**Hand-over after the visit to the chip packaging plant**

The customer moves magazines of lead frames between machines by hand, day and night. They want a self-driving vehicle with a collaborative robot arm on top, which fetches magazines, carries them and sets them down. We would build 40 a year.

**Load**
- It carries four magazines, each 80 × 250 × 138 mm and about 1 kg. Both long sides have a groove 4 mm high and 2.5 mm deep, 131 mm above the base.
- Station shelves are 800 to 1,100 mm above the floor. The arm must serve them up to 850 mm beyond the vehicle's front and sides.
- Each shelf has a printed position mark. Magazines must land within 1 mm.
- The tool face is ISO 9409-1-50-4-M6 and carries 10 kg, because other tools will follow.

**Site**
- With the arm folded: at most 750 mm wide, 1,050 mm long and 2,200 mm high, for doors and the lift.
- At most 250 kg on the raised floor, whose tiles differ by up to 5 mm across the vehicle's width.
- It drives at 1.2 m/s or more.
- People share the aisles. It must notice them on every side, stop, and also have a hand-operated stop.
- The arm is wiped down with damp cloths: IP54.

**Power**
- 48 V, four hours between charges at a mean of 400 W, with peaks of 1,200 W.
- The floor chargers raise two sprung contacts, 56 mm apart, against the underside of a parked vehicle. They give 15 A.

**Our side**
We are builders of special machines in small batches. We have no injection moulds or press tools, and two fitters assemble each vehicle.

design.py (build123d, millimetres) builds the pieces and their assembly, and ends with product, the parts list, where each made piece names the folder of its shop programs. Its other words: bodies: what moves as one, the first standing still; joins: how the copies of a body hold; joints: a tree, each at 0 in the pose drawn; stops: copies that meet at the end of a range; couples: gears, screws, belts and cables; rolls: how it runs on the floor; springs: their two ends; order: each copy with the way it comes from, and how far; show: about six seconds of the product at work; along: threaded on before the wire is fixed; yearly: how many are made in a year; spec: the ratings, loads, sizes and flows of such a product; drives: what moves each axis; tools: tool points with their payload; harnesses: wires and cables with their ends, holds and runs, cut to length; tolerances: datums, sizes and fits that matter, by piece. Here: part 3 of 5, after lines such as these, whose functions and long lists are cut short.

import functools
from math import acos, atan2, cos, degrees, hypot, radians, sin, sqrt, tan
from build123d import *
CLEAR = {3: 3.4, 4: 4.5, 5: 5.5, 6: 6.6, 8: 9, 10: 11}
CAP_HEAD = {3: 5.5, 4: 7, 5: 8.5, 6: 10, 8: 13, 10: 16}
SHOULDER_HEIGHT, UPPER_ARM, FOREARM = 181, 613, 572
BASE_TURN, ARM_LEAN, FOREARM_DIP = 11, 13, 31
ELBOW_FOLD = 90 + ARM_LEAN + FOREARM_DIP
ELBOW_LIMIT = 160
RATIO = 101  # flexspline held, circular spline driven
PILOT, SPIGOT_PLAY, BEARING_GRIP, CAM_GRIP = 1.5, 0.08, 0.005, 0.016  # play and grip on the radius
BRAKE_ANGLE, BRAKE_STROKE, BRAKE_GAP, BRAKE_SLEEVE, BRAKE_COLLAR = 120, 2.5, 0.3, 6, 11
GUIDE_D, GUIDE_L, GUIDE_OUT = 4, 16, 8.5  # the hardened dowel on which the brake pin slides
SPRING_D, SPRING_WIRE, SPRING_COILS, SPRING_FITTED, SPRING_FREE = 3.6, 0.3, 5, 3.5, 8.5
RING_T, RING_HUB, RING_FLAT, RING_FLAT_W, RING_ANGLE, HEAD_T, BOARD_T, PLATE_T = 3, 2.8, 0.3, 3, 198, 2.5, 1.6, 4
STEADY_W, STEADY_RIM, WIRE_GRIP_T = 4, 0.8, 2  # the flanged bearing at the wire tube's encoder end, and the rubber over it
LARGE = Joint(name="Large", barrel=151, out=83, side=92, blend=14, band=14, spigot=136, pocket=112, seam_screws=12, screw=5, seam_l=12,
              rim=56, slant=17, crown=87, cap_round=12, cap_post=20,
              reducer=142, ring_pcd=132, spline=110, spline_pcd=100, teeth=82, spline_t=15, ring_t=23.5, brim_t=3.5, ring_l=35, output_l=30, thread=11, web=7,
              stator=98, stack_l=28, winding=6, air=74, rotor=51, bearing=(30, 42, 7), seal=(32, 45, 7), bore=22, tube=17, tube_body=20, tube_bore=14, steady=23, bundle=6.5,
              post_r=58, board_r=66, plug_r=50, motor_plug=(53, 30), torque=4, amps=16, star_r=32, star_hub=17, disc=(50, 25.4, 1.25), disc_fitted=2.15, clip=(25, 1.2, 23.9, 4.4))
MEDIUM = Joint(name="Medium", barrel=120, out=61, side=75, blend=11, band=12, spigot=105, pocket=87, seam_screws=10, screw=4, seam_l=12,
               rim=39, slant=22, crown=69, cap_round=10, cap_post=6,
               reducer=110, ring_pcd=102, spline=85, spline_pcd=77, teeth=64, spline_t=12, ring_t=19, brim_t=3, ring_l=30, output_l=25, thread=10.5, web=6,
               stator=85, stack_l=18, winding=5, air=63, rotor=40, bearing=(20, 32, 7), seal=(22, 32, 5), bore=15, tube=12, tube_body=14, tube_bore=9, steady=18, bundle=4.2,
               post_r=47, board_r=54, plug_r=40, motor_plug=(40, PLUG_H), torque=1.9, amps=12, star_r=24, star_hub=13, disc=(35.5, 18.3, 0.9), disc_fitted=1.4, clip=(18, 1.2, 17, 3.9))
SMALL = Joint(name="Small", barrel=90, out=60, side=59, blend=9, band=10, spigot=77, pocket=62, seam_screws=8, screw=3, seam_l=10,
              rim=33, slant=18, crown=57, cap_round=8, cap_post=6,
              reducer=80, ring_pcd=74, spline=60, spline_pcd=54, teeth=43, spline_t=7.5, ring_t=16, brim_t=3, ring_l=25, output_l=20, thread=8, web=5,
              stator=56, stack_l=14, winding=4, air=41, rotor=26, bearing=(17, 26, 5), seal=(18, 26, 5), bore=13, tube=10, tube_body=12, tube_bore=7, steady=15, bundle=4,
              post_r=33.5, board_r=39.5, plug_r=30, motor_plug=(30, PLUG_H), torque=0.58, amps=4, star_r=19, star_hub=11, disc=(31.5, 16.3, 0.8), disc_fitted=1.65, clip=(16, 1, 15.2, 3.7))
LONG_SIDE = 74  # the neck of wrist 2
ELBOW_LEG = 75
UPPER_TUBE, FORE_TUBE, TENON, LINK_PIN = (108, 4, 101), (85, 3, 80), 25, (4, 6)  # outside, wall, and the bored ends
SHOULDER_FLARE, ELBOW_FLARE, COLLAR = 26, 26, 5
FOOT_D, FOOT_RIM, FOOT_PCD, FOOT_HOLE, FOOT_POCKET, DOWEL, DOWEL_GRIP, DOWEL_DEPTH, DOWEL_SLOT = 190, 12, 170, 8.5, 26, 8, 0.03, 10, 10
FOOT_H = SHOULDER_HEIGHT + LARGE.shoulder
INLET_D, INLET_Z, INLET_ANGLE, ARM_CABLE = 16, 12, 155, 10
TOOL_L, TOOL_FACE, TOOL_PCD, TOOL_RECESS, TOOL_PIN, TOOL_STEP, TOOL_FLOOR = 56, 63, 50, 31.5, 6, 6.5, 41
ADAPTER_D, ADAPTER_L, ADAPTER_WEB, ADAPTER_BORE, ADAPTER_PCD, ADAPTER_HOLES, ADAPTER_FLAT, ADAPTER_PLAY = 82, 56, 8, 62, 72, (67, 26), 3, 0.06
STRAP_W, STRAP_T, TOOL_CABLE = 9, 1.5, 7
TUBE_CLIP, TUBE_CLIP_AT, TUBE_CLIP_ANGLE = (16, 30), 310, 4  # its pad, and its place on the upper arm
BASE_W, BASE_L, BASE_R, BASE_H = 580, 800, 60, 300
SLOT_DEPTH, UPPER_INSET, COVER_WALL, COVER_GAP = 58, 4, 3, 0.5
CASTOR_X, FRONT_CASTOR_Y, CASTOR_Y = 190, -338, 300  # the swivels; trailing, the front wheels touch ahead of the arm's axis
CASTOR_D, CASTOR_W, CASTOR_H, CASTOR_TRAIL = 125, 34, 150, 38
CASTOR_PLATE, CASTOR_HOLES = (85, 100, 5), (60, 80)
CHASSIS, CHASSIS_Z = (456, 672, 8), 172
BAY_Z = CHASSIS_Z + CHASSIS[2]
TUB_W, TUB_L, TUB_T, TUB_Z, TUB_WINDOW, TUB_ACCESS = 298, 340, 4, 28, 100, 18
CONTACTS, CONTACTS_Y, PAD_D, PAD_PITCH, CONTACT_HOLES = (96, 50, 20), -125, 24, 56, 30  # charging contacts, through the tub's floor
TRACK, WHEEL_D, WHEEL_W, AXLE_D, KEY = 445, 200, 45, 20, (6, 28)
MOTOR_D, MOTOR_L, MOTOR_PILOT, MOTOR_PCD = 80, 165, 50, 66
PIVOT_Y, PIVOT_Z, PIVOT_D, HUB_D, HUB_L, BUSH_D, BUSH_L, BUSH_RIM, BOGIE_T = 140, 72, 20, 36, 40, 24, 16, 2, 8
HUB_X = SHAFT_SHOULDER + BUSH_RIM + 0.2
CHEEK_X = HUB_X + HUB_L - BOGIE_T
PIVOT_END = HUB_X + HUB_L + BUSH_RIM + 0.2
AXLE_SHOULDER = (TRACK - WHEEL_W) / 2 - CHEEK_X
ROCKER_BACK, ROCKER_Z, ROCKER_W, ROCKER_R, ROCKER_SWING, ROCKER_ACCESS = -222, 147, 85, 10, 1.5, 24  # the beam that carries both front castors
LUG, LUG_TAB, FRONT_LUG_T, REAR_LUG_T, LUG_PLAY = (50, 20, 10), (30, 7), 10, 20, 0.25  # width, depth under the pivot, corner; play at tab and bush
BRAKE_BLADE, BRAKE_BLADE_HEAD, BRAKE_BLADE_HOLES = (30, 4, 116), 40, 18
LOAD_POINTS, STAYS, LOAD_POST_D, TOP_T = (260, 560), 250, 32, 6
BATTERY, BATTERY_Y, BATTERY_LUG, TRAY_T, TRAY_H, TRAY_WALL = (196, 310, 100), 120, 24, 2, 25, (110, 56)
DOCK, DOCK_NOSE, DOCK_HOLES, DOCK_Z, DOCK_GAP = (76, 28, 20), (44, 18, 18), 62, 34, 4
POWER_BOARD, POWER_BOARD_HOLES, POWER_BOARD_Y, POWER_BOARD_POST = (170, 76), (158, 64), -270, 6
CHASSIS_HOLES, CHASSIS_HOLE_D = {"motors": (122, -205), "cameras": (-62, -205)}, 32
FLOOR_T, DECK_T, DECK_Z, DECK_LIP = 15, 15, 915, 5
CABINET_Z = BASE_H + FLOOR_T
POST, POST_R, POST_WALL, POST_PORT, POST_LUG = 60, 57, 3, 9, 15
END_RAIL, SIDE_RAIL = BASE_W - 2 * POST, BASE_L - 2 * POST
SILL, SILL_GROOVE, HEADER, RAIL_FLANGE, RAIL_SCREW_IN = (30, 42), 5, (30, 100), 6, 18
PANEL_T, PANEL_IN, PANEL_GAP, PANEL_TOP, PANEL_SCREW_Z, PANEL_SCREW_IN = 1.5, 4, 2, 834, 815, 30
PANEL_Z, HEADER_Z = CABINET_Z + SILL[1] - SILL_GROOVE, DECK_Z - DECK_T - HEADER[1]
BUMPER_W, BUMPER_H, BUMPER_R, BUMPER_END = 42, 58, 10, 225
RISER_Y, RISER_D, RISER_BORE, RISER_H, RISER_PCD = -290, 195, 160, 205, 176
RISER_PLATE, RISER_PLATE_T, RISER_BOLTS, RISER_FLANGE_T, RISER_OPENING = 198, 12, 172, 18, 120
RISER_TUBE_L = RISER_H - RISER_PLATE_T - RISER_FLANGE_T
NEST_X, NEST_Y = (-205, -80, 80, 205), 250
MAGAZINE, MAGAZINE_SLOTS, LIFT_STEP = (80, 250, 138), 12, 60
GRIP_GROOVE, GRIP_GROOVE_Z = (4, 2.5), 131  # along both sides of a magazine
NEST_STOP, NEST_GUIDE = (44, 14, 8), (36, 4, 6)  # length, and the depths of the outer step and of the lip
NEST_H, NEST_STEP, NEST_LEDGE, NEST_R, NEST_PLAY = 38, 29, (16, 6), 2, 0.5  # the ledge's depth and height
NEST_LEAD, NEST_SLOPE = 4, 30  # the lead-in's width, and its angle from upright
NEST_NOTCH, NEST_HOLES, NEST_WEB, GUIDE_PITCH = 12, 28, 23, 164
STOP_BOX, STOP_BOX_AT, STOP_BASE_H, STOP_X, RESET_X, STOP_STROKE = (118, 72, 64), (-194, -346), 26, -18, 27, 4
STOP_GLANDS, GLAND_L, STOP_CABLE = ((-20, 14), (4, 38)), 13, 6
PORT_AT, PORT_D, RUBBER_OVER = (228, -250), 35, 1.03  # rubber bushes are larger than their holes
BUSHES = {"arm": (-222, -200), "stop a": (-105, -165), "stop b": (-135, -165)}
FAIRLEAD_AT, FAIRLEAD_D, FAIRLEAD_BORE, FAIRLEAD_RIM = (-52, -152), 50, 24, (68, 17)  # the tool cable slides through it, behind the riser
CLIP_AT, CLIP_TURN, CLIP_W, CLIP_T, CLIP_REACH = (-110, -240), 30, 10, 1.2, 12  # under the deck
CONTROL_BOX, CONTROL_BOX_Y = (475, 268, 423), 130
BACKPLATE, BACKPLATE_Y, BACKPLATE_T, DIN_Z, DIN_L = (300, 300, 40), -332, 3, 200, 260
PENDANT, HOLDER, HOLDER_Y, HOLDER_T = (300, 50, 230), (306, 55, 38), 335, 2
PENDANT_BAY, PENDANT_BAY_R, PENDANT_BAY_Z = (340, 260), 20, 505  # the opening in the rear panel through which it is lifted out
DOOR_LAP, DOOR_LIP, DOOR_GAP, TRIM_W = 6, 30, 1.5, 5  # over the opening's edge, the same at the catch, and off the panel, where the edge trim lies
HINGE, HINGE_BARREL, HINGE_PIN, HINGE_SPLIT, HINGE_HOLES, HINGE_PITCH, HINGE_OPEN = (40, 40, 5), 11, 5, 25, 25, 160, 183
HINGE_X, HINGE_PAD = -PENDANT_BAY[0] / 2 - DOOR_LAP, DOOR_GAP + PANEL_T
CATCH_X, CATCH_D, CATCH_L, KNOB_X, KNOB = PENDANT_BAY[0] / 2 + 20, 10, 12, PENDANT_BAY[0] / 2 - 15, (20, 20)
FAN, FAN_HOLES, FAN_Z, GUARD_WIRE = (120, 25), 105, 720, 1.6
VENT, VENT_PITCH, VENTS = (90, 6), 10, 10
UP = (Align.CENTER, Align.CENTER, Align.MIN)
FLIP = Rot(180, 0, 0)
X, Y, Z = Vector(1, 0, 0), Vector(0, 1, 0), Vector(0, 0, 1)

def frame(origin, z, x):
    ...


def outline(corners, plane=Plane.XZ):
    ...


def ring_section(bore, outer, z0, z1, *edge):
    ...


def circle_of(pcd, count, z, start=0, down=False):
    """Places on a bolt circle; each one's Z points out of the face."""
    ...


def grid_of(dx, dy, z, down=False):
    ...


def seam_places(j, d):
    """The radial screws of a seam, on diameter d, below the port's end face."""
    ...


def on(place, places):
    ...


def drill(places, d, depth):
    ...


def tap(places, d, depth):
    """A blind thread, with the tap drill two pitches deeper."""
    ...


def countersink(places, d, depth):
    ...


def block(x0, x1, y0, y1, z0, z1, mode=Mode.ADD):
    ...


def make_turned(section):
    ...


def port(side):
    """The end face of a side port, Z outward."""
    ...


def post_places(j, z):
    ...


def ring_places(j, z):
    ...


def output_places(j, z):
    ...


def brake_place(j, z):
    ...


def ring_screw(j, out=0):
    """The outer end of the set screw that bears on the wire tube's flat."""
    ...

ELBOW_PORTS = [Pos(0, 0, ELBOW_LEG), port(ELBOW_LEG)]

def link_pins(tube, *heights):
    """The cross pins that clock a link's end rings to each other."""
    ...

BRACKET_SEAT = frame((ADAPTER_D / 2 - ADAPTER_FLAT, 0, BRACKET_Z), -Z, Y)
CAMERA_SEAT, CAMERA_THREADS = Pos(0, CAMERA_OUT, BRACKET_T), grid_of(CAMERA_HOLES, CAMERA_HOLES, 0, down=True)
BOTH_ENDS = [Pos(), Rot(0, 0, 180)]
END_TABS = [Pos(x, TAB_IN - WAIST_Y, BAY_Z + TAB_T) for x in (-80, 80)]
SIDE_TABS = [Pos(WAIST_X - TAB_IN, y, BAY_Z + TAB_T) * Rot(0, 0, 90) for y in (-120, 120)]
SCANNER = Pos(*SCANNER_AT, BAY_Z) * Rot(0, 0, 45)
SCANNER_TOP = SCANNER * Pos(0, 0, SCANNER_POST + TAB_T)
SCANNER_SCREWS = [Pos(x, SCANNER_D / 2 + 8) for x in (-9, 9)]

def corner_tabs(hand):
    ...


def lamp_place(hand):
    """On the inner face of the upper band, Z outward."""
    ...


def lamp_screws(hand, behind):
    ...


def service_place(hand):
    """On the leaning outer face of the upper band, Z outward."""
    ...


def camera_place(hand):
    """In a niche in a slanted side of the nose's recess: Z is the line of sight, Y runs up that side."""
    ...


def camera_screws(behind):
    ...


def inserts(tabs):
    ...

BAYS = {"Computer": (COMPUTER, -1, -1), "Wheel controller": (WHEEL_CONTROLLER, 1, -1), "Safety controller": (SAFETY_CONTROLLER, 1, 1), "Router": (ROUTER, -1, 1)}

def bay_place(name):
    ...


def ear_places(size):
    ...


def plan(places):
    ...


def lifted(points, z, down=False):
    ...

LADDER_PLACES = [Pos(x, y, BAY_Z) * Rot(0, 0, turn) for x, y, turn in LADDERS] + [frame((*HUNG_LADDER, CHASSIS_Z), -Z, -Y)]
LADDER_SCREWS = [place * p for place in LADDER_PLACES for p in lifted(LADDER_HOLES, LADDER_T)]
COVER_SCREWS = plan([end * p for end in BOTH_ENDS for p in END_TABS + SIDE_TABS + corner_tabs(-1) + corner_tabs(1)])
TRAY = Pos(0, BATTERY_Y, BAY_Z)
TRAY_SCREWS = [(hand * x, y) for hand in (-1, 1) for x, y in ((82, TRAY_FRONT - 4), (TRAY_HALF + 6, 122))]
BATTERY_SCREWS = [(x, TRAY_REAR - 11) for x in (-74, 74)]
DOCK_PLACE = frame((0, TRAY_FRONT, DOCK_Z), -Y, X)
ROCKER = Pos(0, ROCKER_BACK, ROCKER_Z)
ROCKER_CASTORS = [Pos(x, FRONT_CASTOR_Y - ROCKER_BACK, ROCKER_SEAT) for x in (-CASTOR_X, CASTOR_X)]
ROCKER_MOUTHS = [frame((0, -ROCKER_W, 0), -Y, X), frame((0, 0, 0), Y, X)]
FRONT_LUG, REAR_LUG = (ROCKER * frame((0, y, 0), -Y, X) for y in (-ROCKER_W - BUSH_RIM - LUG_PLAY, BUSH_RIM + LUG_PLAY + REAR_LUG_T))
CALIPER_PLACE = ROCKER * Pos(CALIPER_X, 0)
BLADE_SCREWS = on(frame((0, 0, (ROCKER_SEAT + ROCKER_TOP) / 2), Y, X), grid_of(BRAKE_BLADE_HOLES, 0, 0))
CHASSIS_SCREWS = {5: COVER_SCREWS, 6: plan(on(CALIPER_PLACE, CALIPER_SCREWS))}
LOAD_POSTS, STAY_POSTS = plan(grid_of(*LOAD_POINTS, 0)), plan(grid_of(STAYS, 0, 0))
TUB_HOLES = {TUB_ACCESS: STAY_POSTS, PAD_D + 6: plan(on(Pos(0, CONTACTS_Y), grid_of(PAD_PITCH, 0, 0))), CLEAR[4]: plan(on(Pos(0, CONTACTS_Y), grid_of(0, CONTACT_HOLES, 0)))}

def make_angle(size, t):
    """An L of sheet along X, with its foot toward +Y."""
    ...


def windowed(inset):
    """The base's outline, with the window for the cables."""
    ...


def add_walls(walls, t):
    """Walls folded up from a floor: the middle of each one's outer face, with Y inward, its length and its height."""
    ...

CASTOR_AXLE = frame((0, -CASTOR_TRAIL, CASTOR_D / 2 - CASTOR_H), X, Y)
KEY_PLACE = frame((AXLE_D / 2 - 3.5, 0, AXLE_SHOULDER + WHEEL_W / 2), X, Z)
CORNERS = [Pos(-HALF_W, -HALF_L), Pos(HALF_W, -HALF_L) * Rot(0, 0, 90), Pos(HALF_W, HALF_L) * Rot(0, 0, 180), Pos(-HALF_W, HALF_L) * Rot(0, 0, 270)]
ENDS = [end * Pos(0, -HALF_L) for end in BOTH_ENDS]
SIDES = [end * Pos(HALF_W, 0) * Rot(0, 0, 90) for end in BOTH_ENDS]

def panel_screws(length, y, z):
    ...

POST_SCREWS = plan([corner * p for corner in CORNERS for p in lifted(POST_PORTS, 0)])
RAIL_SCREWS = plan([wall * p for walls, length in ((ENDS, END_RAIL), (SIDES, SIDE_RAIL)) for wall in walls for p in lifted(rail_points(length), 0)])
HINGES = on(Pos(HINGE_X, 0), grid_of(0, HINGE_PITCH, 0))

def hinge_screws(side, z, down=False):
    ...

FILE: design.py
def make_edge_trim():
    """A U profile round the pendant's bay, on which the door shuts."""
    with BuildPart() as trim:
        for z, height, outer, inner, mode in ((-DOOR_GAP, PANEL_T + 2 * DOOR_GAP, TRIM_W, -1, Mode.ADD), (0, PANEL_T, 2 * TRIM_W, 0, Mode.SUBTRACT)):
            with BuildSketch(Plane.XY.offset(z)):
                for more, how in ((outer, Mode.ADD), (inner, Mode.SUBTRACT)):
                    RectangleRounded(PENDANT_BAY[0] + 2 * more, PENDANT_BAY[1] + 2 * more, PENDANT_BAY_R + more, mode=how)
            extrude(amount=height, mode=mode)
    return trim.part


def make_knob():
    d, h = KNOB
    with BuildPart() as knob:
        revolve(outline([(0, 0), (d / 4, 0), (d / 4, h / 2), (d / 2, h - 6), (d / 2, h, 1.5), (0, h)]), Axis.Z)
        drill([FLIP], 4, h / 2)
    return knob.part


def make_panel(length, vents=False):
    """Drawn with the height above the floor as Y."""
    with BuildPart() as panel:
        with BuildSketch():
            with Locations((0, (PANEL_Z + PANEL_TOP) / 2)):
                RectangleRounded(length - 2 * PANEL_GAP, PANEL_TOP - PANEL_Z, 2)
            with Locations(*[(p.position.X, PANEL_SCREW_Z) for p in panel_screws(length, 0, 0)]):
                Circle(CLEAR[6] / 2, mode=Mode.SUBTRACT)
            if vents:
                with Locations((0, PENDANT_BAY_Z)):
                    RectangleRounded(*PENDANT_BAY, PENDANT_BAY_R, mode=Mode.SUBTRACT)
                    with Locations(*plan(hinge_screws(-1, 0))):
                        Circle(CLEAR[4] / 2, mode=Mode.SUBTRACT)
                    with Locations((CATCH_X, 0)):
                        Circle(CLEAR[CATCH_D] / 2, mode=Mode.SUBTRACT)
                with Locations((0, FAN_Z)), GridLocations(1, VENT_PITCH, 1, VENTS):
                    SlotOverall(*VENT, mode=Mode.SUBTRACT)
                with Locations((0, FAN_Z)), GridLocations(FAN_HOLES, FAN_HOLES, 2, 2):
                    Circle(CLEAR[4] / 2, mode=Mode.SUBTRACT)
        extrude(amount=PANEL_T)
    return panel.part


BACKPLATE_HOLES, HOLDER_HOLES = [(x, BACKPLATE[2] - 14) for x in (-135, 135)], [(x, 0) for x in (-90, 90)]
FLOOR_THREADS = {5: [(x, y + BACKPLATE_Y) for x, y in BACKPLATE_HOLES] + [(x, y + HOLDER_Y) for x, y in HOLDER_HOLES],
                 6: plan(on(Pos(0, CONTROL_BOX_Y), ear_places(CONTROL_BOX)))}


def make_cabinet_floor():
    with BuildPart() as floor:
        extrude(windowed(0), amount=FLOOR_T)
        countersink(lifted(POST_SCREWS + RAIL_SCREWS, 0, down=True), 6, FLOOR_T)
        drill(lifted(LOAD_POSTS, FLOOR_T), CLEAR[10], FLOOR_T)
        drill(lifted(STAY_POSTS, FLOOR_T), CAP_HEAD[10] + 2, FLOOR_T)
        for d, points in FLOOR_THREADS.items():
            drill(lifted(points, FLOOR_T), d, FLOOR_T)
    return floor.part


NEST_STOPS = [Pos(x, NEST_Y) * end * Pos(0, -MAGAZINE[1] / 2 - NEST_PLAY) for x in NEST_X for end in BOTH_ENDS]
NEST_GUIDES = [Pos(x, NEST_Y) * end * Rot(0, 0, 90) * Pos(way * GUIDE_PITCH / 2, -MAGAZINE[0] / 2 - NEST_PLAY) for x in NEST_X for end in BOTH_ENDS for way in (-1, 1)]
NEST_STOP_HOLES = on(Pos(0, -NEST_STOP[2] - NEST_STOP[1] / 2), grid_of(NEST_HOLES, 0, NEST_WEB))
NEST_GUIDE_HOLES = on(Pos(0, NEST_LEDGE[0] / 2), grid_of(NEST_GUIDE[0] / 2, 0, NEST_LEDGE[1]))
NEST_STOP_SCREWS = [place * p for place in NEST_STOPS for p in NEST_STOP_HOLES]
NEST_GUIDE_SCREWS = [place * p for place in NEST_GUIDES for p in NEST_GUIDE_HOLES]
STOP_SCREWS = plan(grid_of(STOP_BOX[0] / 2, 0, 0))
CLIP_PLACE, CLIP_SCREW = frame((*CLIP_AT, DECK_Z - DECK_T), -Z, Y.rotate(Axis.Z, CLIP_TURN)), Pos(CLIP_REACH, 0, 2 * CLIP_T)
DECK_THREADS = {4: plan([CLIP_PLACE * CLIP_SCREW]), 5: plan(NEST_STOP_SCREWS + NEST_GUIDE_SCREWS), 8: plan(on(Pos(0, RISER_Y), grid_of(RISER_BOLTS, RISER_BOLTS, 0)))}
DECK_HOLES = {CLEAR[4]: plan(on(Pos(*STOP_BOX_AT), lifted(STOP_SCREWS, 0))), INLET_D: list(BUSHES.values()), PORT_D: [PORT_AT], FAIRLEAD_D: [FAIRLEAD_AT]}


def make_deck():
    with BuildPart() as deck:
        with BuildSketch():
            RectangleRounded(BASE_W + 2 * DECK_LIP, BASE_L + 2 * DECK_LIP, POST_R + DECK_LIP)
        extrude(amount=DECK_T)
        countersink(lifted(POST_SCREWS + RAIL_SCREWS, DECK_T), 6, DECK_T)
        for d, points in (DECK_THREADS | DECK_HOLES).items():
            drill(lifted(points, DECK_T), d, DECK_T)
    return deck.part


def make_fairlead():
    """Both mouths are trumpets, so that the cable runs in and out without a kink."""
    (rim, h), bore, seat = FAIRLEAD_RIM, FAIRLEAD_BORE / 2, FAIRLEAD_D / 2 + 0.05
    with BuildPart() as fairlead:
        with BuildSketch(Plane.XZ) as section:
            add(outline([(bore, -DECK_T), (seat, -DECK_T, 0.5), (seat, 0), (rim / 2, 0), (rim / 2, h, 1), (bore, h)], Plane.XY))
            for z, r in ((h, rim / 2), (-DECK_T, seat)):
                fillet(section.vertices().sort_by_distance((bore, z, 0))[0], round(r - bore - 2))
        revolve(axis=Axis.Z)
    return fairlead.part


def make_cable_clip():
    r = TOOL_CABLE / 2 + CLIP_T
    with BuildPart() as clip:
        with BuildSketch(Plane.XZ):
            Rectangle(CLIP_REACH + CLIP_W / 2, 2 * CLIP_T, align=Align.MIN)
            with Locations((0, r)):
                Circle(r)
                Circle(TOOL_CABLE / 2, mode=Mode.SUBTRACT)
        extrude(amount=CLIP_W / 2, both=True)
        drill([CLIP_SCREW], 4.4, 2 * CLIP_T)
    return clip.part


def make_bumper():
    with BuildPart() as bumper:
        with BuildSketch():
            RectangleRounded(BASE_W + 2 * BUMPER_W, BASE_L + 2 * BUMPER_W, POST_R + BUMPER_W)
        extrude(amount=BUMPER_H)
        fillet(bumper.edges().group_by(Axis.Z)[-1], BUMPER_R)
        with BuildSketch():
            RectangleRounded(BASE_W, BASE_L, POST_R)
        extrude(amount=BUMPER_H, mode=Mode.SUBTRACT)
        split(bisect_by=Plane.XZ.offset(BUMPER_END))
    return bumper.part


RISER_TUBE_SECTION = ring_section(RISER_BORE, RISER_D, 0, RISER_TUBE_L, 0.5)
RISER_FLANGE_SECTION = ring_section(RISER_OPENING, RISER_D, 0, RISER_FLANGE_T, 1)


def riser_screws(z, down=False):
    return circle_of(RISER_PCD, 8, z, 22.5, down)


def make_riser_tube():
    with BuildPart() as tube:
        revolve(outline(RISER_TUBE_SECTION), Axis.Z)
        tap(riser_screws(RISER_TUBE_L) + riser_screws(0, down=True), 6, 20)
    return tube.part


def make_riser_flange():
    t = RISER_FLANGE_T
    with BuildPart() as flange:
        revolve(outline(RISER_FLANGE_SECTION), Axis.Z)
        countersink(riser_screws(t), 6, t)
        drill(circle_of(FOOT_PCD, 4, t, 45), 8, t)
        drill(circle_of(FOOT_PCD, 2, t, 90), DOWEL - DOWEL_GRIP, t)
    return flange.part


def make_riser_plate():
    t = RISER_PLATE_T
    with BuildPart() as plate:
        with BuildSketch():
            RectangleRounded(RISER_PLATE, RISER_PLATE, 8)
        extrude(amount=t)
        countersink(riser_screws(0, down=True), 6, t)
        drill(grid_of(RISER_BOLTS, RISER_BOLTS, t), CLEAR[8], t)
    return plate.part


NEST_LEAD_H = NEST_LEAD / tan(radians(NEST_SLOPE))


def nest_block(size):
    """Three levels: the outer step, the lip with its lead-in, and the ledge that the magazine stands on. The lip's face is at Y0."""
    (length, step, lip), (ledge, seat) = size, NEST_LEDGE
    section = [(-lip - step, 0), (ledge, 0), (ledge, seat), (0, seat), (0, NEST_H - NEST_LEAD_H), (-NEST_LEAD, NEST_H), (-lip, NEST_H), (-lip, NEST_STEP), (-lip - step, NEST_STEP)]
    with BuildPart() as nest:
        with BuildSketch(), Locations((0, ledge)):
            RectangleRounded(length, step + lip + ledge, NEST_R, align=(Align.CENTER, Align.MAX))
        extrude(amount=NEST_H)
        extrude(outline(section, Plane.YZ), amount=length, both=True, mode=Mode.INTERSECT)
    return nest.part


def make_nest_stop():
    with BuildPart() as stop:
        add(nest_block(NEST_STOP))
        block(-NEST_NOTCH / 2, NEST_NOTCH / 2, -NEST_STOP[2], 0, NEST_STEP, NEST_H, Mode.SUBTRACT)
        drill(NEST_STOP_HOLES, CLEAR[5], NEST_WEB)
        drill(lifted(plan(NEST_STOP_HOLES), NEST_STEP), CAP_HEAD[5] + 1, NEST_STEP - NEST_WEB)
    return stop.part


def make_nest_guide():
    with BuildPart() as guide:
        add(nest_block(NEST_GUIDE))
        countersink(NEST_GUIDE_HOLES, 5, NEST_LEDGE[1])
    return guide.part


def make_magazine():
    w, length, h = MAGAZINE
    pitch = (h - 18) / MAGAZINE_SLOTS
    with BuildPart() as magazine:
        with BuildSketch(Plane.XZ), Locations((0, h / 2)):
            Rectangle(w, h)
            Rectangle(w - 12, h - 8, mode=Mode.SUBTRACT)
            with GridLocations(1, pitch, 1, MAGAZINE_SLOTS):
                Rectangle(w - 5, pitch - 3, mode=Mode.SUBTRACT)
            with Locations((0, GRIP_GROOVE_Z - h / 2)), GridLocations(w, 1, 2, 1):
                Rectangle(2 * GRIP_GROOVE[1], GRIP_GROOVE[0], mode=Mode.SUBTRACT)
        extrude(amount=length / 2, both=True)
        with BuildSketch(Plane.XY.offset(h)), GridLocations(20, 76, 3, 3):
            SlotOverall(60, 8, rotation=90)
        extrude(amount=-h, mode=Mode.SUBTRACT)
    return magazine.part


def make_stop_box(lid):
    w, depth, h = STOP_BOX
    low, high = (STOP_BASE_H, h) if lid else (0, STOP_BASE_H)
    with BuildPart() as box:
        with BuildSketch(Plane.XY.offset(low)):
            RectangleRounded(w, depth, 6)
        extrude(amount=high - low)
        if lid:
            fillet(box.edges().group_by(Axis.Z)[-1], 3)
            drill([Pos(STOP_X, 0, h), Pos(RESET_X, 0, h)], 22.1, 12)
            drill([Pos(STOP_X, 0, h - 12)], 26, 4 + STOP_STROKE)
            drill(grid_of(w - 16, depth - 16, h), 7, 5)
        else:
            drill(lifted(STOP_SCREWS, 0, down=True), 4, 12)
        with BuildSketch(Plane.YZ.offset(w / 2)), Locations(STOP_GLANDS[lid]):
            RegularPolygon(10, 6)
        extrude(amount=GLAND_L)
    return box.part


def make_stop_button():
    return make_turned([(0, -16), (12.9, -16), (12.9, -12), (11, -12), (11, STOP_STROKE), (15, STOP_STROKE), (15, 16), (18, 20), (20, 38, 2), (10, 41), (0, 42)])


def make_reset_button():
    return make_turned([(0, -12), (11, -12), (11, 0), (15, 0), (15, 8, 1.5), (11.5, 8), (11.5, 7), (0, 7)])


# ---- Inside the cabinet

DIN = frame((0, BACKPLATE_T, DIN_Z), Y, X)


def make_backplate():
    with BuildPart() as plate:
        add(make_angle(BACKPLATE, BACKPLATE_T))
        drill(lifted(BACKPLATE_HOLES, BACKPLATE_T), CLEAR[5], BACKPLATE_T)
        drill(on(DIN, grid_of(DIN_L - 20, 0, 0)), CLEAR[4], BACKPLATE_T)
    return plate.part


def make_din_rail():
    """EN 60715, 35 x 7.5."""
    with BuildPart() as rail:
        block(-DIN_L / 2, DIN_L / 2, -13.5, 13.5, 0, 7.5)
        block(-DIN_L / 2, DIN_L / 2, -17.5, 17.5, 6.5, 7.5)
        block(-DIN_L / 2, DIN_L / 2, -12.5, 12.5, 1, 7.5, Mode.SUBTRACT)
        drill(grid_of(DIN_L - 20, 0, 1), CLEAR[4], 1)
    return rail.part


BREAKER, CONVERTER, BREAKER_X, CONVERTER_X = (36, 86, 70), (110, 125, 150), -80, 30


def make_din_unit(size):
    w, h, depth = size
    with BuildPart() as unit:
        block(-w / 2, w / 2, -h / 2, h / 2, 4.5, depth)
        chamfer(unit.edges().group_by(Axis.Z)[-1].filter_by(Axis.X), 10)
        block(-w, w, -17.5, 17.5, 6.5, 7.5, Mode.SUBTRACT)
        block(-w, w, -14, 14, 0, 7.5, Mode.SUBTRACT)
    return unit.part


HOLDER_WALLS = [(end * place, length - 6 * HOLDER_T, HOLDER[2]) for end in BOTH_ENDS
                for place, length in ((Pos(0, -HOLDER[1] / 2), HOLDER[0]), (Pos(HOLDER[0] / 2, 0) * Rot(0, 0, 90), HOLDER[1]))]


def holder_floor():
    with BuildSketch() as floor:
        Rectangle(HOLDER[0] - 4 * HOLDER_T, HOLDER[1] - 6 * HOLDER_T)
        Rectangle(HOLDER[0] - 6 * HOLDER_T, HOLDER[1] - 4 * HOLDER_T)
        with Locations(*HOLDER_HOLES):
            Circle(CLEAR[5] / 2, mode=Mode.SUBTRACT)
    return floor.sketch


def make_pendant_holder():
    with BuildPart() as holder:
        extrude(holder_floor(), amount=HOLDER_T)
        add_walls(HOLDER_WALLS, HOLDER_T)
    return holder.part


def make_pendant():
    w, t, h = PENDANT
    with BuildPart() as pendant:
        Box(*PENDANT, align=UP)
        fillet(pendant.edges(), 8)
        block(20 - w / 2, w / 2 - 50, -t / 2, 2 - t / 2, 55, h - 18, Mode.SUBTRACT)
        block(-w, w, -7, 7, 0, 4, Mode.SUBTRACT)
        with Locations(frame((w / 2 - 26, -t / 2, h - 60), -Y, X)):
            Cylinder(15, 18, align=UP)  # emergency stop
            with Locations((0, 34)):
                Cylinder(8, 2, align=UP)  # power button
    return pendant.part


def make_fan():
    w, t = FAN
    with BuildPart() as fan:
        with BuildSketch():
            RectangleRounded(w, w, 6)
            Circle(w / 2 - 3, mode=Mode.SUBTRACT)
            Circle(21)
            with PolarLocations(w / 4, 7):
                Rectangle(w / 2 - 2, 3)
        extrude(amount=t)
        drill(grid_of(FAN_HOLES, FAN_HOLES, t), 4, t)
    return fan.part


def make_fan_guard():
    with BuildPart() as guard:
        with BuildSketch():
            for r in range(FAN[0] // 2 - 3, 0, -7):
                Circle(r + GUARD_WIRE)
                Circle(r, mode=Mode.SUBTRACT)
            for angle in (45, -45):
                Rectangle(FAN_HOLES * sqrt(2), GUARD_WIRE, rotation=angle)
            with GridLocations(FAN_HOLES, FAN_HOLES, 2, 2):
                Circle(4.5)
                Circle(CLEAR[4] / 2, mode=Mode.SUBTRACT)
        extrude(amount=GUARD_WIRE)
    return guard.part


# ================================================================ Where each copy stands, and in which order it goes in

PLACES, BODIES = {}, {"chassis": []}
JOINS, JOINTS, STOPS, COUPLES, DRIVES, SPRINGS, WHEELS = [], [], [], [], [], [], []


def fit(piece, body, *places):
    """Adds copies of a piece to a body, and gives their names."""
    known = PLACES.setdefault(piece, [])
    names = [f"{piece}-{len(known) + k + 1}" for k in range(len(places))]
    known += places
    BODIES.setdefault(body, []).extend(names)
    return names


def join(first, second, how):
    JOINS.extend([a, b, how] for a in first for b in second)


def put(names, way=None, travel=150):
    return {"put": names} if way is None else {"put": names, "from": way, "travel": travel}


def group(name, steps, way, travel=200):
    return [{"group": name, "steps": steps}, put(["@" + name], way, travel)]


def axis_of(place):
    return place.z_axis.direction


def point(place, *at):
    return (place * Pos(*at)).position


def screws(piece, body, places, travel=80):
    return put(fit(piece, body, *places), axis_of(places[0]), travel)


def joint(name, kind, parent, child, at, axis, **more):
    JOINTS.append({"name": name, "type": kind, "on": parent, "moves": child, "at": at, "axis": axis, **more})


def fit_castor(name, body, x, y):
    place = Pos(x, y, CASTOR_H) * Rot(0, 0, 180)
    axle = place * CASTOR_AXLE
    parts = fit("Castor plate", body, place) + fit("Castor fork", f"{name} fork", place) + fit("Castor wheel", f"{name} castor", axle)
    joint(f"{name} swivel", "hinge", body, f"{name} fork", place.position, Z)
    joint(f"{name} castor", "hinge", f"{name} fork", f"{name} castor", axle.position, X)
    WHEELS.append([f"{name} castor", parts[2]])
    return put(parts, -Z)


def fit_rocker():
    """With both front castors on one pivot the base drives on three points. The brake shuts with those of the wheels, so the arm works on four."""
    body = "rocker"
    beam, bushes = fit("Rocker", body, ROCKER), fit("Pivot bush", body, *on(ROCKER, ROCKER_MOUTHS))
    brake = fit("Rocker brake", "chassis", CALIPER_PLACE) + fit("Rocker brake blade", body, CALIPER_PLACE)
    join(beam, bushes, "press")
    joint(body, "hinge", "chassis", body, point(ROCKER, 0, -ROCKER_W / 2), Y, range=[-ROCKER_SWING, ROCKER_SWING], holds_by=brake)
    STOPS.extend({"joint": body, "at": at, "between": [*beam, "Chassis-1"]} for at in (-ROCKER_SWING, ROCKER_SWING))
    steps = [put(beam), put(bushes[:1], -Y), put(bushes[1:], Y)]
    for side, seat in zip(("left", "right"), on(ROCKER, ROCKER_CASTORS)):
        steps += [fit_castor(f"front {side}", body, *plan([seat])[0]), screws("Castor screw, thread lock", body, on(seat, grid_of(*CASTOR_HOLES, -CASTOR_PLATE[2], down=True)), 180)]
    steps += [put(brake, Y), screws("Blade screw, thread lock", body, on(CALIPER_PLACE * Pos(0, BRAKE_BLADE[1]), BLADE_SCREWS))]
    return [*group(body, steps, -Z), screws("Rocker pin", "chassis", [REAR_LUG * Pos(0, 0, REAR_LUG_T)], 180),
            screws("Screw M6x20", "chassis", lifted(CHASSIS_SCREWS[6], BAY_Z), 150)]


def fit_rear_castor(side, body, hand):
    place = Pos(hand * CASTOR_X, CASTOR_Y, CASTOR_H)
    seats, heads = (on(place, grid_of(*CASTOR_HOLES, -CASTOR_PLATE[2] - z, down=True)) for z in (0, 1.6))
    washers = [put(fit("Washer M8", body, *row), way, 60) for row, way in ((seats[:2], -X), (seats[2:], X))]
    return [fit_castor(f"rear {side}", body, *plan([place])[0]), *washers, screws("Screw M8x16", body, heads, 180)]


def fit_bogie(side, hand):
    """Gearmotor, wheel and rear castor on a carrier that rocks on the cross shaft; fillet welds."""
    body, wheel, out = f"{side} bogie", f"{side} wheel", X * hand
    pivot, motor = frame((hand * HUB_X, PIVOT_Y, PIVOT_Z), out, Y), frame((hand * CHEEK_X, 0, WHEEL_D / 2), out, Z)
    cheek = fit("Bogie cheek", body, frame((hand * (CHEEK_X + BOGIE_T / 2) - BOGIE_T / 2, 0, 0), X, Y))
    arm, hub = fit("Bogie arm", body, Pos(hand * CASTOR_X, CASTOR_Y, CASTOR_H)), fit("Bogie hub", body, pivot)
    bushes = fit("Pivot bush", body, pivot * FLIP, pivot * Pos(0, 0, HUB_L))
    drive = fit("Gearmotor", body, motor) + fit("Gearmotor shaft", wheel, motor)
    tyre = fit("Drive wheel", wheel, motor * Pos(0, 0, AXLE_SHOULDER + WHEEL_W / 2))
    join(cheek, arm + hub, "weld")
    join(hub, bushes, "press")
    joint(body, "hinge", "chassis", body, pivot.position, X, range=BOGIE_RANGE, holds_by="load")
    STOPS.extend({"joint": body, "at": at, "between": [stop, "Chassis-1"]} for at, stop in zip(BOGIE_RANGE, cheek + arm))
    joint(wheel, "hinge", body, wheel, motor.position, X)
    DRIVES.append({"joint": wheel, "by": drive, "rated": 18, "peak": 45, "speed": 860, "brake": True})
    WHEELS.append([wheel, tyre[0]])
    axle_end, shaft_end = motor * Pos(0, 0, AXLE_SHOULDER + WHEEL_W), pivot * Pos(0, 0, PIVOT_END - HUB_X)
    steps = [put(cheek), put(arm, Z), put(hub, -out), put(bushes[:1], -out), put(bushes[1:], out), put(drive, -out),
             screws("Screw M6x20", body, on(motor, circle_of(MOTOR_PCD, 4, BOGIE_T, 45))),
             put(fit("Key", wheel, motor * KEY_PLACE), Z), put(tyre, out),
             put(fit("End washer", wheel, axle_end), out), screws("Screw M8x16", wheel, [axle_end * Pos(0, 0, 3)]),
             *fit_rear_castor(side, body, hand)]
    return [*group(body, steps, out, 260), put(fit("End washer", "chassis", shaft_end), out), screws("Screw M8x16", "chassis", [shaft_end * Pos(0, 0, 3)])]


def fit_cover(piece, end, tabs):
    cover, nuts = fit(piece, "chassis", end), fit("Insert M5", "chassis", *on(end, inserts(tabs)))
    join(cover, nuts, "press")  # knurled, and set with heat
    return [put(cover), put(nuts, -Z, 20)]


def fit_covers():
    """Each cover slides on from outside and is screwed from below, so it comes off with the cabinet in place; the rear one by hand."""
    body, steps = "chassis", []
    front, rear = fit_cover("Front cover", Pos(), END_TABS), fit_cover("Rear cover", BOTH_ENDS[1], END_TABS)
    for place in map(camera_place, (-1, 1)):
        front += [put(fit("Depth camera", body, place), axis_of(place), 70), screws("Screw M3x8", body, on(place, camera_screws(COVER_WALL)), 12)]
    for piece, hand in (("Main switch", -1), ("Charging socket", 1)):
        place = BOTH_ENDS[1] * service_place(hand)
        rear += [screws(piece, body, [place]), screws("Panel nut", body, [place * Pos(0, 0, -COVER_WALL) * FLIP])]
    for k, end in enumerate(BOTH_ENDS):
        steps += [screws("Scanner post", body, on(end * SCANNER, SCANNER_SCREWS)), put(fit("Scanner", body, end * SCANNER_TOP * Rot(0, 180, 0)), Z),
                  screws("Button screw M5x10", body, on(end * SCANNER_TOP, SCANNER_SCREWS), 150)]
        for piece, hand in (("Corner cover", -1), ("Scanner cover", 1)):
            lamp = end * lamp_place(hand)
            steps += group(f"{piece} {k + 1}", [*fit_cover(piece, end, corner_tabs(hand)), put(fit("Lamp", body, lamp), -axis_of(lamp)),
                                                screws("Tapping screw", body, on(end, lamp_screws(hand, 9.5)))], point(end, hand, -1).normalized())
    for k, end in enumerate(BOTH_ENDS):
        steps += group(f"side {k + 1}", fit_cover("Side cover", end, SIDE_TABS), point(end, 1, 0))
    by_hand = plan(on(BOTH_ENDS[1], END_TABS))
    return [*steps, *group("nose", front, -Y), *group("tail", rear, Y), screws("Thumb screw", body, lifted(by_hand, CHASSIS_Z, down=True), 180),
            screws("Button screw M5x16", body, lifted([p for p in COVER_SCREWS if p not in by_hand], CHASSIS_Z, down=True), 180)]


BOGIE_RANGE = [-3.5, 3.5]
POWER_BOARD_Z = BAY_Z + POWER_BOARD_POST


def fit_base():
    """Tub, cross shaft and lugs are MAG welded to the chassis, the lugs clamped to a gauge block.
    With the rear cover off, two plugs and two thumb screws free the battery, which slides out by its handle."""
    body = "chassis"
    chassis, tub = fit("Chassis", body, Pos(0, 0, CHASSIS_Z)), fit("Tub", body, Pos(0, 0, TUB_Z))
    shaft = fit("Cross shaft", body, frame((0, PIVOT_Y, PIVOT_Z), X, Y))
    lugs = fit("Front lug", body, FRONT_LUG) + fit("Rear lug", body, REAR_LUG)
    join(tub, chassis + shaft, "weld")
    join(lugs, chassis, "weld")
    steps = [put(chassis), put(lugs, -Z), put(tub, -Z), put(shaft, X, 420), put(fit("Load post", body, *lifted(LOAD_POSTS + STAY_POSTS, BAY_Z)), Z),
             screws("Screw M10x25", body, lifted(LOAD_POSTS + STAY_POSTS, CHASSIS_Z, down=True), 180),
             put(fit("Chassis grommet", body, *lifted(CHASSIS_HOLES.values(), BAY_Z)), Z)]
    join(chassis, steps[-1]["put"], "press")
    steps += [put(fit("Charging contacts", body, Pos(0, CONTACTS_Y, TUB_Z + TUB_T))) | {"path": [Z * 10, -Y * 300]},
              screws("Button screw M4x10", body, lifted(TUB_HOLES[CLEAR[4]], TUB_Z, down=True), 20),
              *fit_rocker(), *fit_bogie("left", -1), *fit_bogie("right", 1)]
    battery, dock, board = TRAY * Pos(0, 0, TRAY_T), TRAY * DOCK_PLACE, Pos(0, POWER_BOARD_Y, POWER_BOARD_Z)
    tray = [put(fit("Battery tray", body, TRAY)), put(fit("Battery dock", body, dock), -Y), screws("Button screw M4x8", body, on(dock, grid_of(DOCK_HOLES, 0, -TRAY_T, down=True)))]
    steps += [*group("battery tray", tray, Z), screws("Button screw M5x10", body, on(TRAY, lifted(TRAY_SCREWS, TRAY_T)), 150),
              put(fit("Battery", body, battery), Y, 450), screws("Thumb screw", body, on(battery, lifted(BATTERY_SCREWS, 5)), 30),
              put(fit("Tie bracket", body, *LADDER_PLACES[:-1]), Z), screws("Screw M3x6", body, LADDER_SCREWS[:-2], 150),
              put(fit("Tie bracket", body, LADDER_PLACES[-1]), -Z), screws("Screw M3x6", body, LADDER_SCREWS[-2:], 180),
              screws("Standoff 6", body, on(board, grid_of(*POWER_BOARD_HOLES, -POWER_BOARD_POST)), 150), put(fit("Power board", body, board), Z),
              screws("Screw M3x6", body, on(board, grid_of(*POWER_BOARD_HOLES, BOARD_T)), 150)]
    for name, (size, *_) in BAYS.items():
        steps += [put(fit(name, body, bay_place(name)), Z), screws("Button screw M4x8", body, on(bay_place(name), ear_places(size)), 150)]
    return [*steps, *fit_covers(), put(fit("Top plate", body, Pos(0, 0, BASE_H - TOP_T)), Z), screws("Screw M10x25", body, lifted(STAY_POSTS, BASE_H))]


DIN_PLACE = Pos(0, BACKPLATE_Y, CABINET_Z) * DIN
STOP_PLACE = Pos(*STOP_BOX_AT, DECK_Z)

def fit_cabinet():
    body, up, top = "chassis", Pos(0, 0, CABINET_Z), Pos(0, 0, DECK_Z)
    carcass = [put(fit("Cabinet floor", body, Pos(0, 0, BASE_H))), put(fit("Post", body, *on(up, CORNERS)), Z),
               screws("Sunk screw M6x30", body, lifted(POST_SCREWS, BASE_H, down=True)),
               put(fit("End sill", body, *on(up, ENDS)) + fit("Side sill", body, *on(up, SIDES)), Z, 620),
               screws("Sunk screw M6x25", body, lifted(RAIL_SCREWS, BASE_H, down=True))]
    rail = fit("DIN rail", body, DIN_PLACE)
    breaker, converter = fit("Breaker", body, DIN_PLACE * Pos(BREAKER_X, 0)), fit("Converter", body, DIN_PLACE * Pos(CONVERTER_X, 0))
    join(rail, breaker + converter, "clamp")
    box, back, holder = up * Pos(0, CONTROL_BOX_Y), up * Pos(0, BACKPLATE_Y), up * Pos(0, HOLDER_Y)
    cradle, pendant = fit("Pendant holder", body, holder), fit("Pendant", body, holder * Pos(0, 0, HOLDER_T) * Rot(0, 0, 180))
    join(pendant, cradle, "rests")
    steps = [*group("cabinet", carcass, Z), screws("Screw M10x40", body, lifted(LOAD_POSTS, CABINET_Z), 650),
             put(fit("Backplate", body, back), Z, 620), screws("Button screw M5x10", body, on(back, lifted(BACKPLATE_HOLES, BACKPLATE_T)), 620),
             put(rail, Y), screws("Button screw M4x10", body, on(DIN_PLACE, grid_of(DIN_L - 20, 0, 1))),
             screws("Lock nut M4", body, on(DIN_PLACE, grid_of(DIN_L - 20, 0, -BACKPLATE_T, down=True))), put(breaker, -X, 260), put(converter, X, 350),
             put(fit("Control box", body, box), Z, 620), screws("Screw M6x16", body, on(box, ear_places(CONTROL_BOX)), 620),
             put(cradle, Z, 620), screws("Button screw M5x10", body, on(holder, lifted(HOLDER_HOLES, HOLDER_T)), 620), put(pendant, Z, 620)]
    deck = fit("Deck", body, Pos(0, 0, DECK_Z - DECK_T))
    lid, button = fit("Stop box lid", body, STOP_PLACE), fit("Stop button", "stop button", STOP_PLACE * Pos(STOP_X, 0, STOP_BOX[2]))
    station = fit("Stop box base", body, STOP_PLACE) + lid + button + fit("Reset button", body, STOP_PLACE * Pos(RESET_X, 0, STOP_BOX[2]))
    joint("stop", "slide", body, "stop button", point(STOP_PLACE, STOP_X, 0, STOP_BOX[2]), -Z, range=[0, STOP_STROKE], holds_by=lid + button)
    STOPS.extend({"joint": "stop", "at": at, "between": lid + button} for at in (0, STOP_STROKE))
    spots = lifted(BUSHES.values(), DECK_Z)
    bushes = fit("Cable bush 10", body, spots[0]) + fit("Cable bush 6", body, *spots[1:]) + fit("Fairlead", body, top * Pos(*FAIRLEAD_AT)) + fit("Port plug", body, top * Pos(*PORT_AT))
    join(deck, bushes, "press")
    headers = fit("End header", body, *on(Pos(0, 0, HEADER_Z), ENDS)) + fit("Side header", body, *on(Pos(0, 0, HEADER_Z), SIDES))
    table = [put(deck), put(headers, -Z), screws("Sunk screw M6x25", body, lifted(RAIL_SCREWS, DECK_Z)), put(bushes, Z),
             put(fit("Cable clip", body, CLIP_PLACE), -Z), screws("Button screw M4x10", body, [CLIP_PLACE * CLIP_SCREW]),
             put(station, Z), screws("Screw M4x25", body, lifted(DECK_HOLES[CLEAR[4]], DECK_Z - DECK_T, down=True), 150)]
    steps += [*group("deck", table, Z), screws("Sunk screw M6x30", body, lifted(POST_SCREWS, DECK_Z)),
              put(fit("Nest stop", body, *on(top, NEST_STOPS)) + fit("Nest guide", body, *on(top, NEST_GUIDES)), Z),
              screws("Screw M5x35", body, on(top, NEST_STOP_SCREWS)), screws("Sunk screw M5x16", body, on(top, NEST_GUIDE_SCREWS))]
    riser = top * Pos(0, RISER_Y)
    flange, dowels = fit("Riser flange", body, riser * Pos(0, 0, RISER_H - RISER_FLANGE_T)), fit("Dowel 8", body, *on(riser, circle_of(FOOT_PCD, 2, RISER_H - 13, 90)))
    join(flange, dowels, "press")
    column = [put(fit("Riser tube", body, riser * Pos(0, 0, RISER_PLATE_T))), put(fit("Riser plate", body, riser), -Z),
              screws("Sunk screw M6x30", body, on(riser, riser_screws(0, down=True))), put(flange, Z), screws("Sunk screw M6x30", body, on(riser, riser_screws(RISER_H))), put(dowels, Z)]
    return [*steps, *group("riser", column, Z), screws("Screw M8x25", body, on(riser, grid_of(RISER_BOLTS, RISER_BOLTS, RISER_PLATE_T)), 250)]


def fit_door(bay, panel):
    """bay: the middle of the opening, on the panel's inner face."""
    body, out, face = "chassis", axis_of(bay), bay * Pos(0, 0, PANEL_T + HINGE_PAD)
    trim, catch, hinges = fit("Edge trim", body, bay), fit("Magnetic catch", body, bay * Pos(CATCH_X, 0, PANEL_T)), on(face, HINGES)
    join(trim, panel, "glue")
    fixed, moving = fit("Hinge fixed leaf", body, *hinges), fit("Hinge moving leaf", "door", *hinges)
    joint("door", "hinge", body, "door", point(face, HINGE_X, 0, HINGE_BARREL / 2), -bay.y_axis.direction, range=[0, HINGE_OPEN], holds_by=[fixed[0], moving[0]])
    STOPS.extend({"joint": "door", "at": at, "between": pair} for at, pair in ((0, ["Door-1", *catch]), (HINGE_OPEN, [moving[0], fixed[0]])))
    door = [put(fit("Door", "door", face * Pos(0, 0, -PANEL_T))), put(fit("Knob", "door", face * Pos(KNOB_X, 0)), out),
            screws("Button screw M4x8", "door", [face * Pos(KNOB_X, 0, -PANEL_T) * FLIP]), *[put(list(pair), out) for pair in zip(fixed, moving)],
            screws("Sunk screw M4x16", "door", on(face, hinge_screws(1, HINGE[2]))), screws("Lock nut M4", "door", on(face, hinge_screws(1, -PANEL_T, down=True)))]
    return [put(trim, out, 30), put(catch, out, 30), screws("Nut M10", body, [bay * Pos(CATCH_X, 0) * FLIP]),
            put(fit("Hinge pad", body, *on(bay * Pos(0, 0, PANEL_T), HINGES)), out), *group("door", door, out),
            screws("Sunk screw M4x16", body, on(face, hinge_screws(-1, HINGE[2]))), screws("Lock nut M4", body, on(bay, hinge_screws(-1, 0, down=True)))]


def fit_panels():
    body, steps = "chassis", []
    for piece, wall, length in zip(("Front panel", "Rear panel", "Side panel", "Side panel"), ENDS + SIDES, (END_RAIL, END_RAIL, SIDE_RAIL, SIDE_RAIL)):
        place = wall * frame((0, PANEL_IN + PANEL_T, 0), -Y, X)
        panel = fit(piece, body, place)
        if piece == "Rear panel":
            fan = place * Pos(0, FAN_Z)
            inner = fan * FLIP * Pos(0, 0, FAN[1])
            rear = [put(panel), put(fit("Fan", body, fan * FLIP), -Y), screws("Button screw M4x10", body, on(fan, grid_of(FAN_HOLES, FAN_HOLES, PANEL_T))),
                    put(fit("Fan guard", body, inner), -Y), screws("Button screw M4x10", body, on(inner, grid_of(FAN_HOLES, FAN_HOLES, GUARD_WIRE)))]
            steps.append({"group": "rear wall", "steps": rear + fit_door(place * Pos(0, PENDANT_BAY_Z), panel)})
            panel = ["@rear wall"]
        steps += [{"put": panel, "path": [Z * (SILL_GROOVE + 1), axis_of(place) * 120]}, screws("Panel screw", body, on(wall, panel_screws(length, PANEL_IN, PANEL_SCREW_Z)))]
    for k, (end, way) in enumerate(zip(BOTH_ENDS, (-Y, Y))):
        bumper = fit("Bumper", body, end * Pos(0, 0, DECK_Z - DECK_T - BUMPER_H))
        join(bumper, [f"End header-{k + 1}", "Side header-1", "Side header-2"], "glue")
        steps.append(put(bumper, way, 220))
    seat = DECK_Z + NEST_LEDGE[1]
    magazines = fit("Magazine", "magazine", Pos(NEST_X[2], NEST_Y, seat)) + fit("Magazine", body, Pos(NEST_X[3], NEST_Y, seat))
    # The gripper carries the magazine freely
    joint("magazine", "slide", body, "magazine", [NEST_X[2], NEST_Y, seat], Z, range=[0, 2 * LIFT_STEP], comes_out=True)
    STOPS.append({"joint": "magazine", "at": 0, "between": [magazines[0], "Nest stop-5"]})
    join(magazines[1:], ["Nest stop-7", "Nest stop-8"], "rests")
    return [*steps, put(magazines, Z, 60)]


# ---- The arm's frames
FOOT = Pos(0, RISER_Y, DECK_Z + RISER_H)
ACROSS, BACK = X.rotate(Axis.Z, BASE_TURN), Y.rotate(Axis.Z, BASE_TURN)
RISING = Z * cos(radians(ARM_LEAN)) - BACK * sin(radians(ARM_LEAN))
REACHING = BACK * cos(radians(FOREARM_DIP)) - Z * sin(radians(FOREARM_DIP))
J1 = frame(FOOT.position + Z * SHOULDER_HEIGHT, Z, ACROSS)
J2 = frame(J1.position + ACROSS * (LARGE.side - LARGE.shoulder), ACROSS, RISING)
J3 = frame(J2.position + RISING * UPPER_ARM, ACROSS, -RISING)
ELBOW = frame(J3.position - ACROSS * (ELBOW_LEG - MEDIUM.shoulder), ACROSS, REACHING)
J4 = frame(ELBOW.position + REACHING * FOREARM, -ACROSS, -REACHING)
J5 = frame(J4.position + ACROSS * (LONG_SIDE - SMALL.shoulder), -BACK, -ACROSS)
J6 = frame(J5.position + BACK * (SMALL.side - SMALL.shoulder), Z, -BACK)
TOOL = frame(point(J6, 0, 0, SMALL.shoulder), Z, ACROSS)
FLANGE = TOOL * Pos(0, 0, -TOOL_L)
HAND = FLANGE * Pos(0, 0, -ADAPTER_L)
LINKS = ["chassis", "shoulder", "upper arm", "forearm", "wrist 1", "wrist 2", "tool"]
# name, size, housing, its frame, the port that its output turns, angle as posed, rated and peak torque, speed
# Rated is the motor's torque x 101 x 0.7, within the 281, 140 and 51 N m that the high-torque reducers bear on average
AXES = [("base", LARGE, "Large housing", J1, FOOT * Pos(0, 0, FOOT_H), BASE_TURN, 280, 330, 120),
        ("shoulder", LARGE, "Large housing", J2, J1 * port(LARGE.side), ARM_LEAN, 280, 330, 120),
        ("elbow", MEDIUM, "Medium housing", J3, ELBOW * ELBOW_PORTS[0], -ELBOW_FOLD, 134, 150, 180),
        ("wrist 1", SMALL, "Small housing", J4, J5 * port(LONG_SIDE), 90 - FOREARM_DIP, 41, 54, 180),
        ("wrist 2", SMALL, "Long small housing", J5, J6 * port(SMALL.side), 90, 41, 54, 180),
        ("wrist 3", SMALL, "Small housing", J6, TOOL, 0, 41, 54, 180)]

# copy, diameter, place, body, and what it is wound round
STRAPS = [("Elbow strap-1", MEDIUM.neck, J3 * port(MEDIUM.side - MEDIUM.band / 2) * Rot(0, 0, 205), "upper arm", "Medium band-1"),
          ("Elbow strap-2", MEDIUM.neck, ELBOW * port(ELBOW_LEG - MEDIUM.band / 2) * Rot(0, 0, -15), "forearm", "Medium band-3"),
          ("Wrist strap-1", SMALL.neck, J4 * port(SMALL.side - SMALL.band / 2), "forearm", "Small band-1")]
TUBE_CLIP_PLACE = J2 * port(TUBE_CLIP_AT) * Rot(0, 0, TUBE_CLIP_ANGLE)
BRACKET_PLACE = FLANGE * BRACKET_SEAT
CAMERA_PLACE = BRACKET_PLACE * CAMERA_SEAT


def fit_module(k):
    """One joint module, built on the bench. The first two housings turn about their outputs."""
    name, j, housing, home, driven, posed, rated, peak, speed = AXES[k]
    case, output = (LINKS[k + 1], LINKS[k]) if k < 2 else (LINKS[k], LINKS[k + 1])
    rotor, brake, up, turned = f"{name} rotor", f"{name} brake", axis_of(home), driven * Pos(0, 0, -j.shoulder)

    def part(piece, body, z=0):
        return fit(f"{j.name} {piece}", body, (turned if body == output else home) * Pos(0, 0, z))

    housing, stator, seal = fit(housing, case, home), part("stator", case), part("seal", case)
    shaft, magnets, rear = part("motor shaft", rotor), part("rotor", rotor), part("rear flange", case)
    rear_bearing = part("bearing outer", case, j.can - PILOT) + part("bearing inner", rotor, j.can - PILOT)
    front_bearing = part("bearing outer", output, j.face - j.bearing[2]) + part("bearing inner", rotor, j.face - j.bearing[2])
    cam, flexspline = part("wave generator", rotor), part("flexspline", case)
    spline = part("circular spline", output)
    reducer = cam + flexspline + spline + part("output bearing", case)
    clocked = home * Rot(0, 0, RING_ANGLE)  # the set screw faces the low side of the housing's rim
    flange, wiper, tube = part("output flange", output), part("slide ring", output), fit(f"{j.name} wire tube", output, clocked)
    motor_ring, output_ring = part("motor encoder ring", rotor), fit(f"{j.name} output encoder ring", output, clocked)
    plate, grip = part("cover plate", case, j.plate), part("wire grip", case, j.plate + PLATE_T)
    steady = part("tube bearing outer", case, j.plate - STEADY_RIM) + part("tube bearing inner", output, j.plate - STEADY_RIM)
    board, above = part("board", case, j.board), j.board + BOARD_T
    heads = fit("Read head", case, *[home * Pos(2 - j.ring_r, 0, z) for z in (j.board - HEAD_T, above)])
    solenoid, pin = fit("Brake solenoid", case, home * brake_place(j, above)), fit("Brake pin", brake, home * brake_place(j, above))
    seat = home * brake_place(j, j.top + GUIDE_OUT)
    guide, spring = fit("Brake guide", case, seat * Pos(0, 0, -GUIDE_L)), fit("Brake spring", case, seat)
    for first, second in ((housing, stator), (shaft, magnets + motor_ring), (plate, grip)):
        join(first, second, "glue")
    for first, second in ((housing, seal), (shaft, cam + rear_bearing[1:] + front_bearing[1:]), (rear, rear_bearing[:1] + guide), (flange, wiper + tube), (plate, steady[:1])):
        join(first, second, "press")
    star, washer = part("brake star", f"{name} star", j.star), part("wave washer", output)
    discs = fit(f"{j.name} disc spring", rotor, *on(home * Pos(0, 0, j.clutch), [FLIP, Pos()]))
    join(board, heads + solenoid, "solder")
    limit = ELBOW_LIMIT if j is MEDIUM else 360
    joint(name, "hinge", LINKS[k], LINKS[k + 1], driven.position, up, range=[-limit - posed, limit - posed])
    joint(rotor, "hinge", case, rotor, home.position, up)
    joint(f"{name} slip clutch", "hinge", rotor, f"{name} star", home.position, up, holds_by=discs[1:] + star)
    joint(brake, "slide", case, brake, seat.position, up, range=[0, BRAKE_STROKE])
    STOPS.extend({"joint": brake, "at": at, "between": solenoid + pin} for at in (0, BRAKE_STROKE))
    COUPLES.append({"follows": rotor, "drive": name, "ratio": -RATIO if k < 2 else RATIO, "between": cam + (flexspline if k < 2 else spline), "unit": True})
    DRIVES.append({"joint": name, "by": stator + magnets, "rated": rated, "peak": peak, "speed": speed, "brake": True})
    DRIVES.append({"joint": brake, "by": solenoid + pin, "rated": 4, "peak": 6, "speed": 100})
    SPRINGS.append({"copy": spring[0], "from": [case, seat.position], "to": [brake, point(seat, 0, 0, SPRING_FITTED)]})
    shield = group(f"{name} rear flange", [put(rear), put(guide, up), put(rear_bearing, -up), put(part("snap ring", case), -up)], up)
    return [put(housing), put(stator, up), put(seal, -up),
            *group(rotor, [put(shaft), put(magnets, -up), *shield], up), screws("Standoff 12", case, on(home, post_places(j, j.top))),
            put(reducer, -up), screws(f"Screw M{j.screw}x{j.ring_l}", case, on(home, ring_places(j, j.face + j.spline_t + 1))),
            put(front_bearing, -up), *group(f"{name} output", [put(flange), put(washer, up), put(wiper, up), put(tube, up)], -up),
            screws(f"Screw M{j.screw}x{j.output_l}", output, on(turned, output_places(j, j.face - j.web))),
            put(part("clutch ring", rotor, j.race), up), put(discs[:1], up), put(discs[1:], up), put(star, up), put(part("circlip", rotor), up), put(motor_ring, up), put(spring, up),
            *group(f"{name} board", [put(board), put(heads[:1], -up), put(heads[1:], up), put(solenoid + pin, up)], up),
            screws("Standoff 10", case, on(home, post_places(j, above))), put(output_ring, up), screws("Set screw", output, [clocked * ring_screw(j)]),
            *group(f"{name} cover plate", [put(plate), put(steady, -up), put(grip, up)], up),
            screws(f"Standoff {j.cap_post}", case, on(home, post_places(j, j.plate + PLATE_T)))]


def fit_seam(j, body, place, owner):
    """The radial screws of a port, and the rubber band that is stretched over them."""
    band = fit(f"{j.name} band", body, place)
    join(band, [owner], "press")  # held by its own stretch
    return [*[screws(f"Sunk screw M{j.screw}x{j.seam_l}", body, [p], 14) for p in on(place, seam_places(j, j.groove))], {"put": band, "in_place": "opened"}]


def fit_link(body, start, sizes, flare, length, pieces):
    """A tube with its two end rings, from the port at start."""
    place = start * Pos(0, 0, flare)
    first, tube, last = fit(pieces[0], body, start), fit(pieces[1], body, place), fit(pieces[2], body, place * Pos(0, 0, length + COLLAR) * FLIP)
    pins = fit("Dowel 4", body, *[place * p * FLIP for p in link_pins(sizes, TENON / 2, length - TENON / 2)])
    join(tube, first + last, "glue")
    join(tube, pins, "press")
    return group(f"{body} tube", [put(tube), put(first, -axis_of(start)), put(last, axis_of(start)), put(pins, start.x_axis.direction, 20)], axis_of(start))
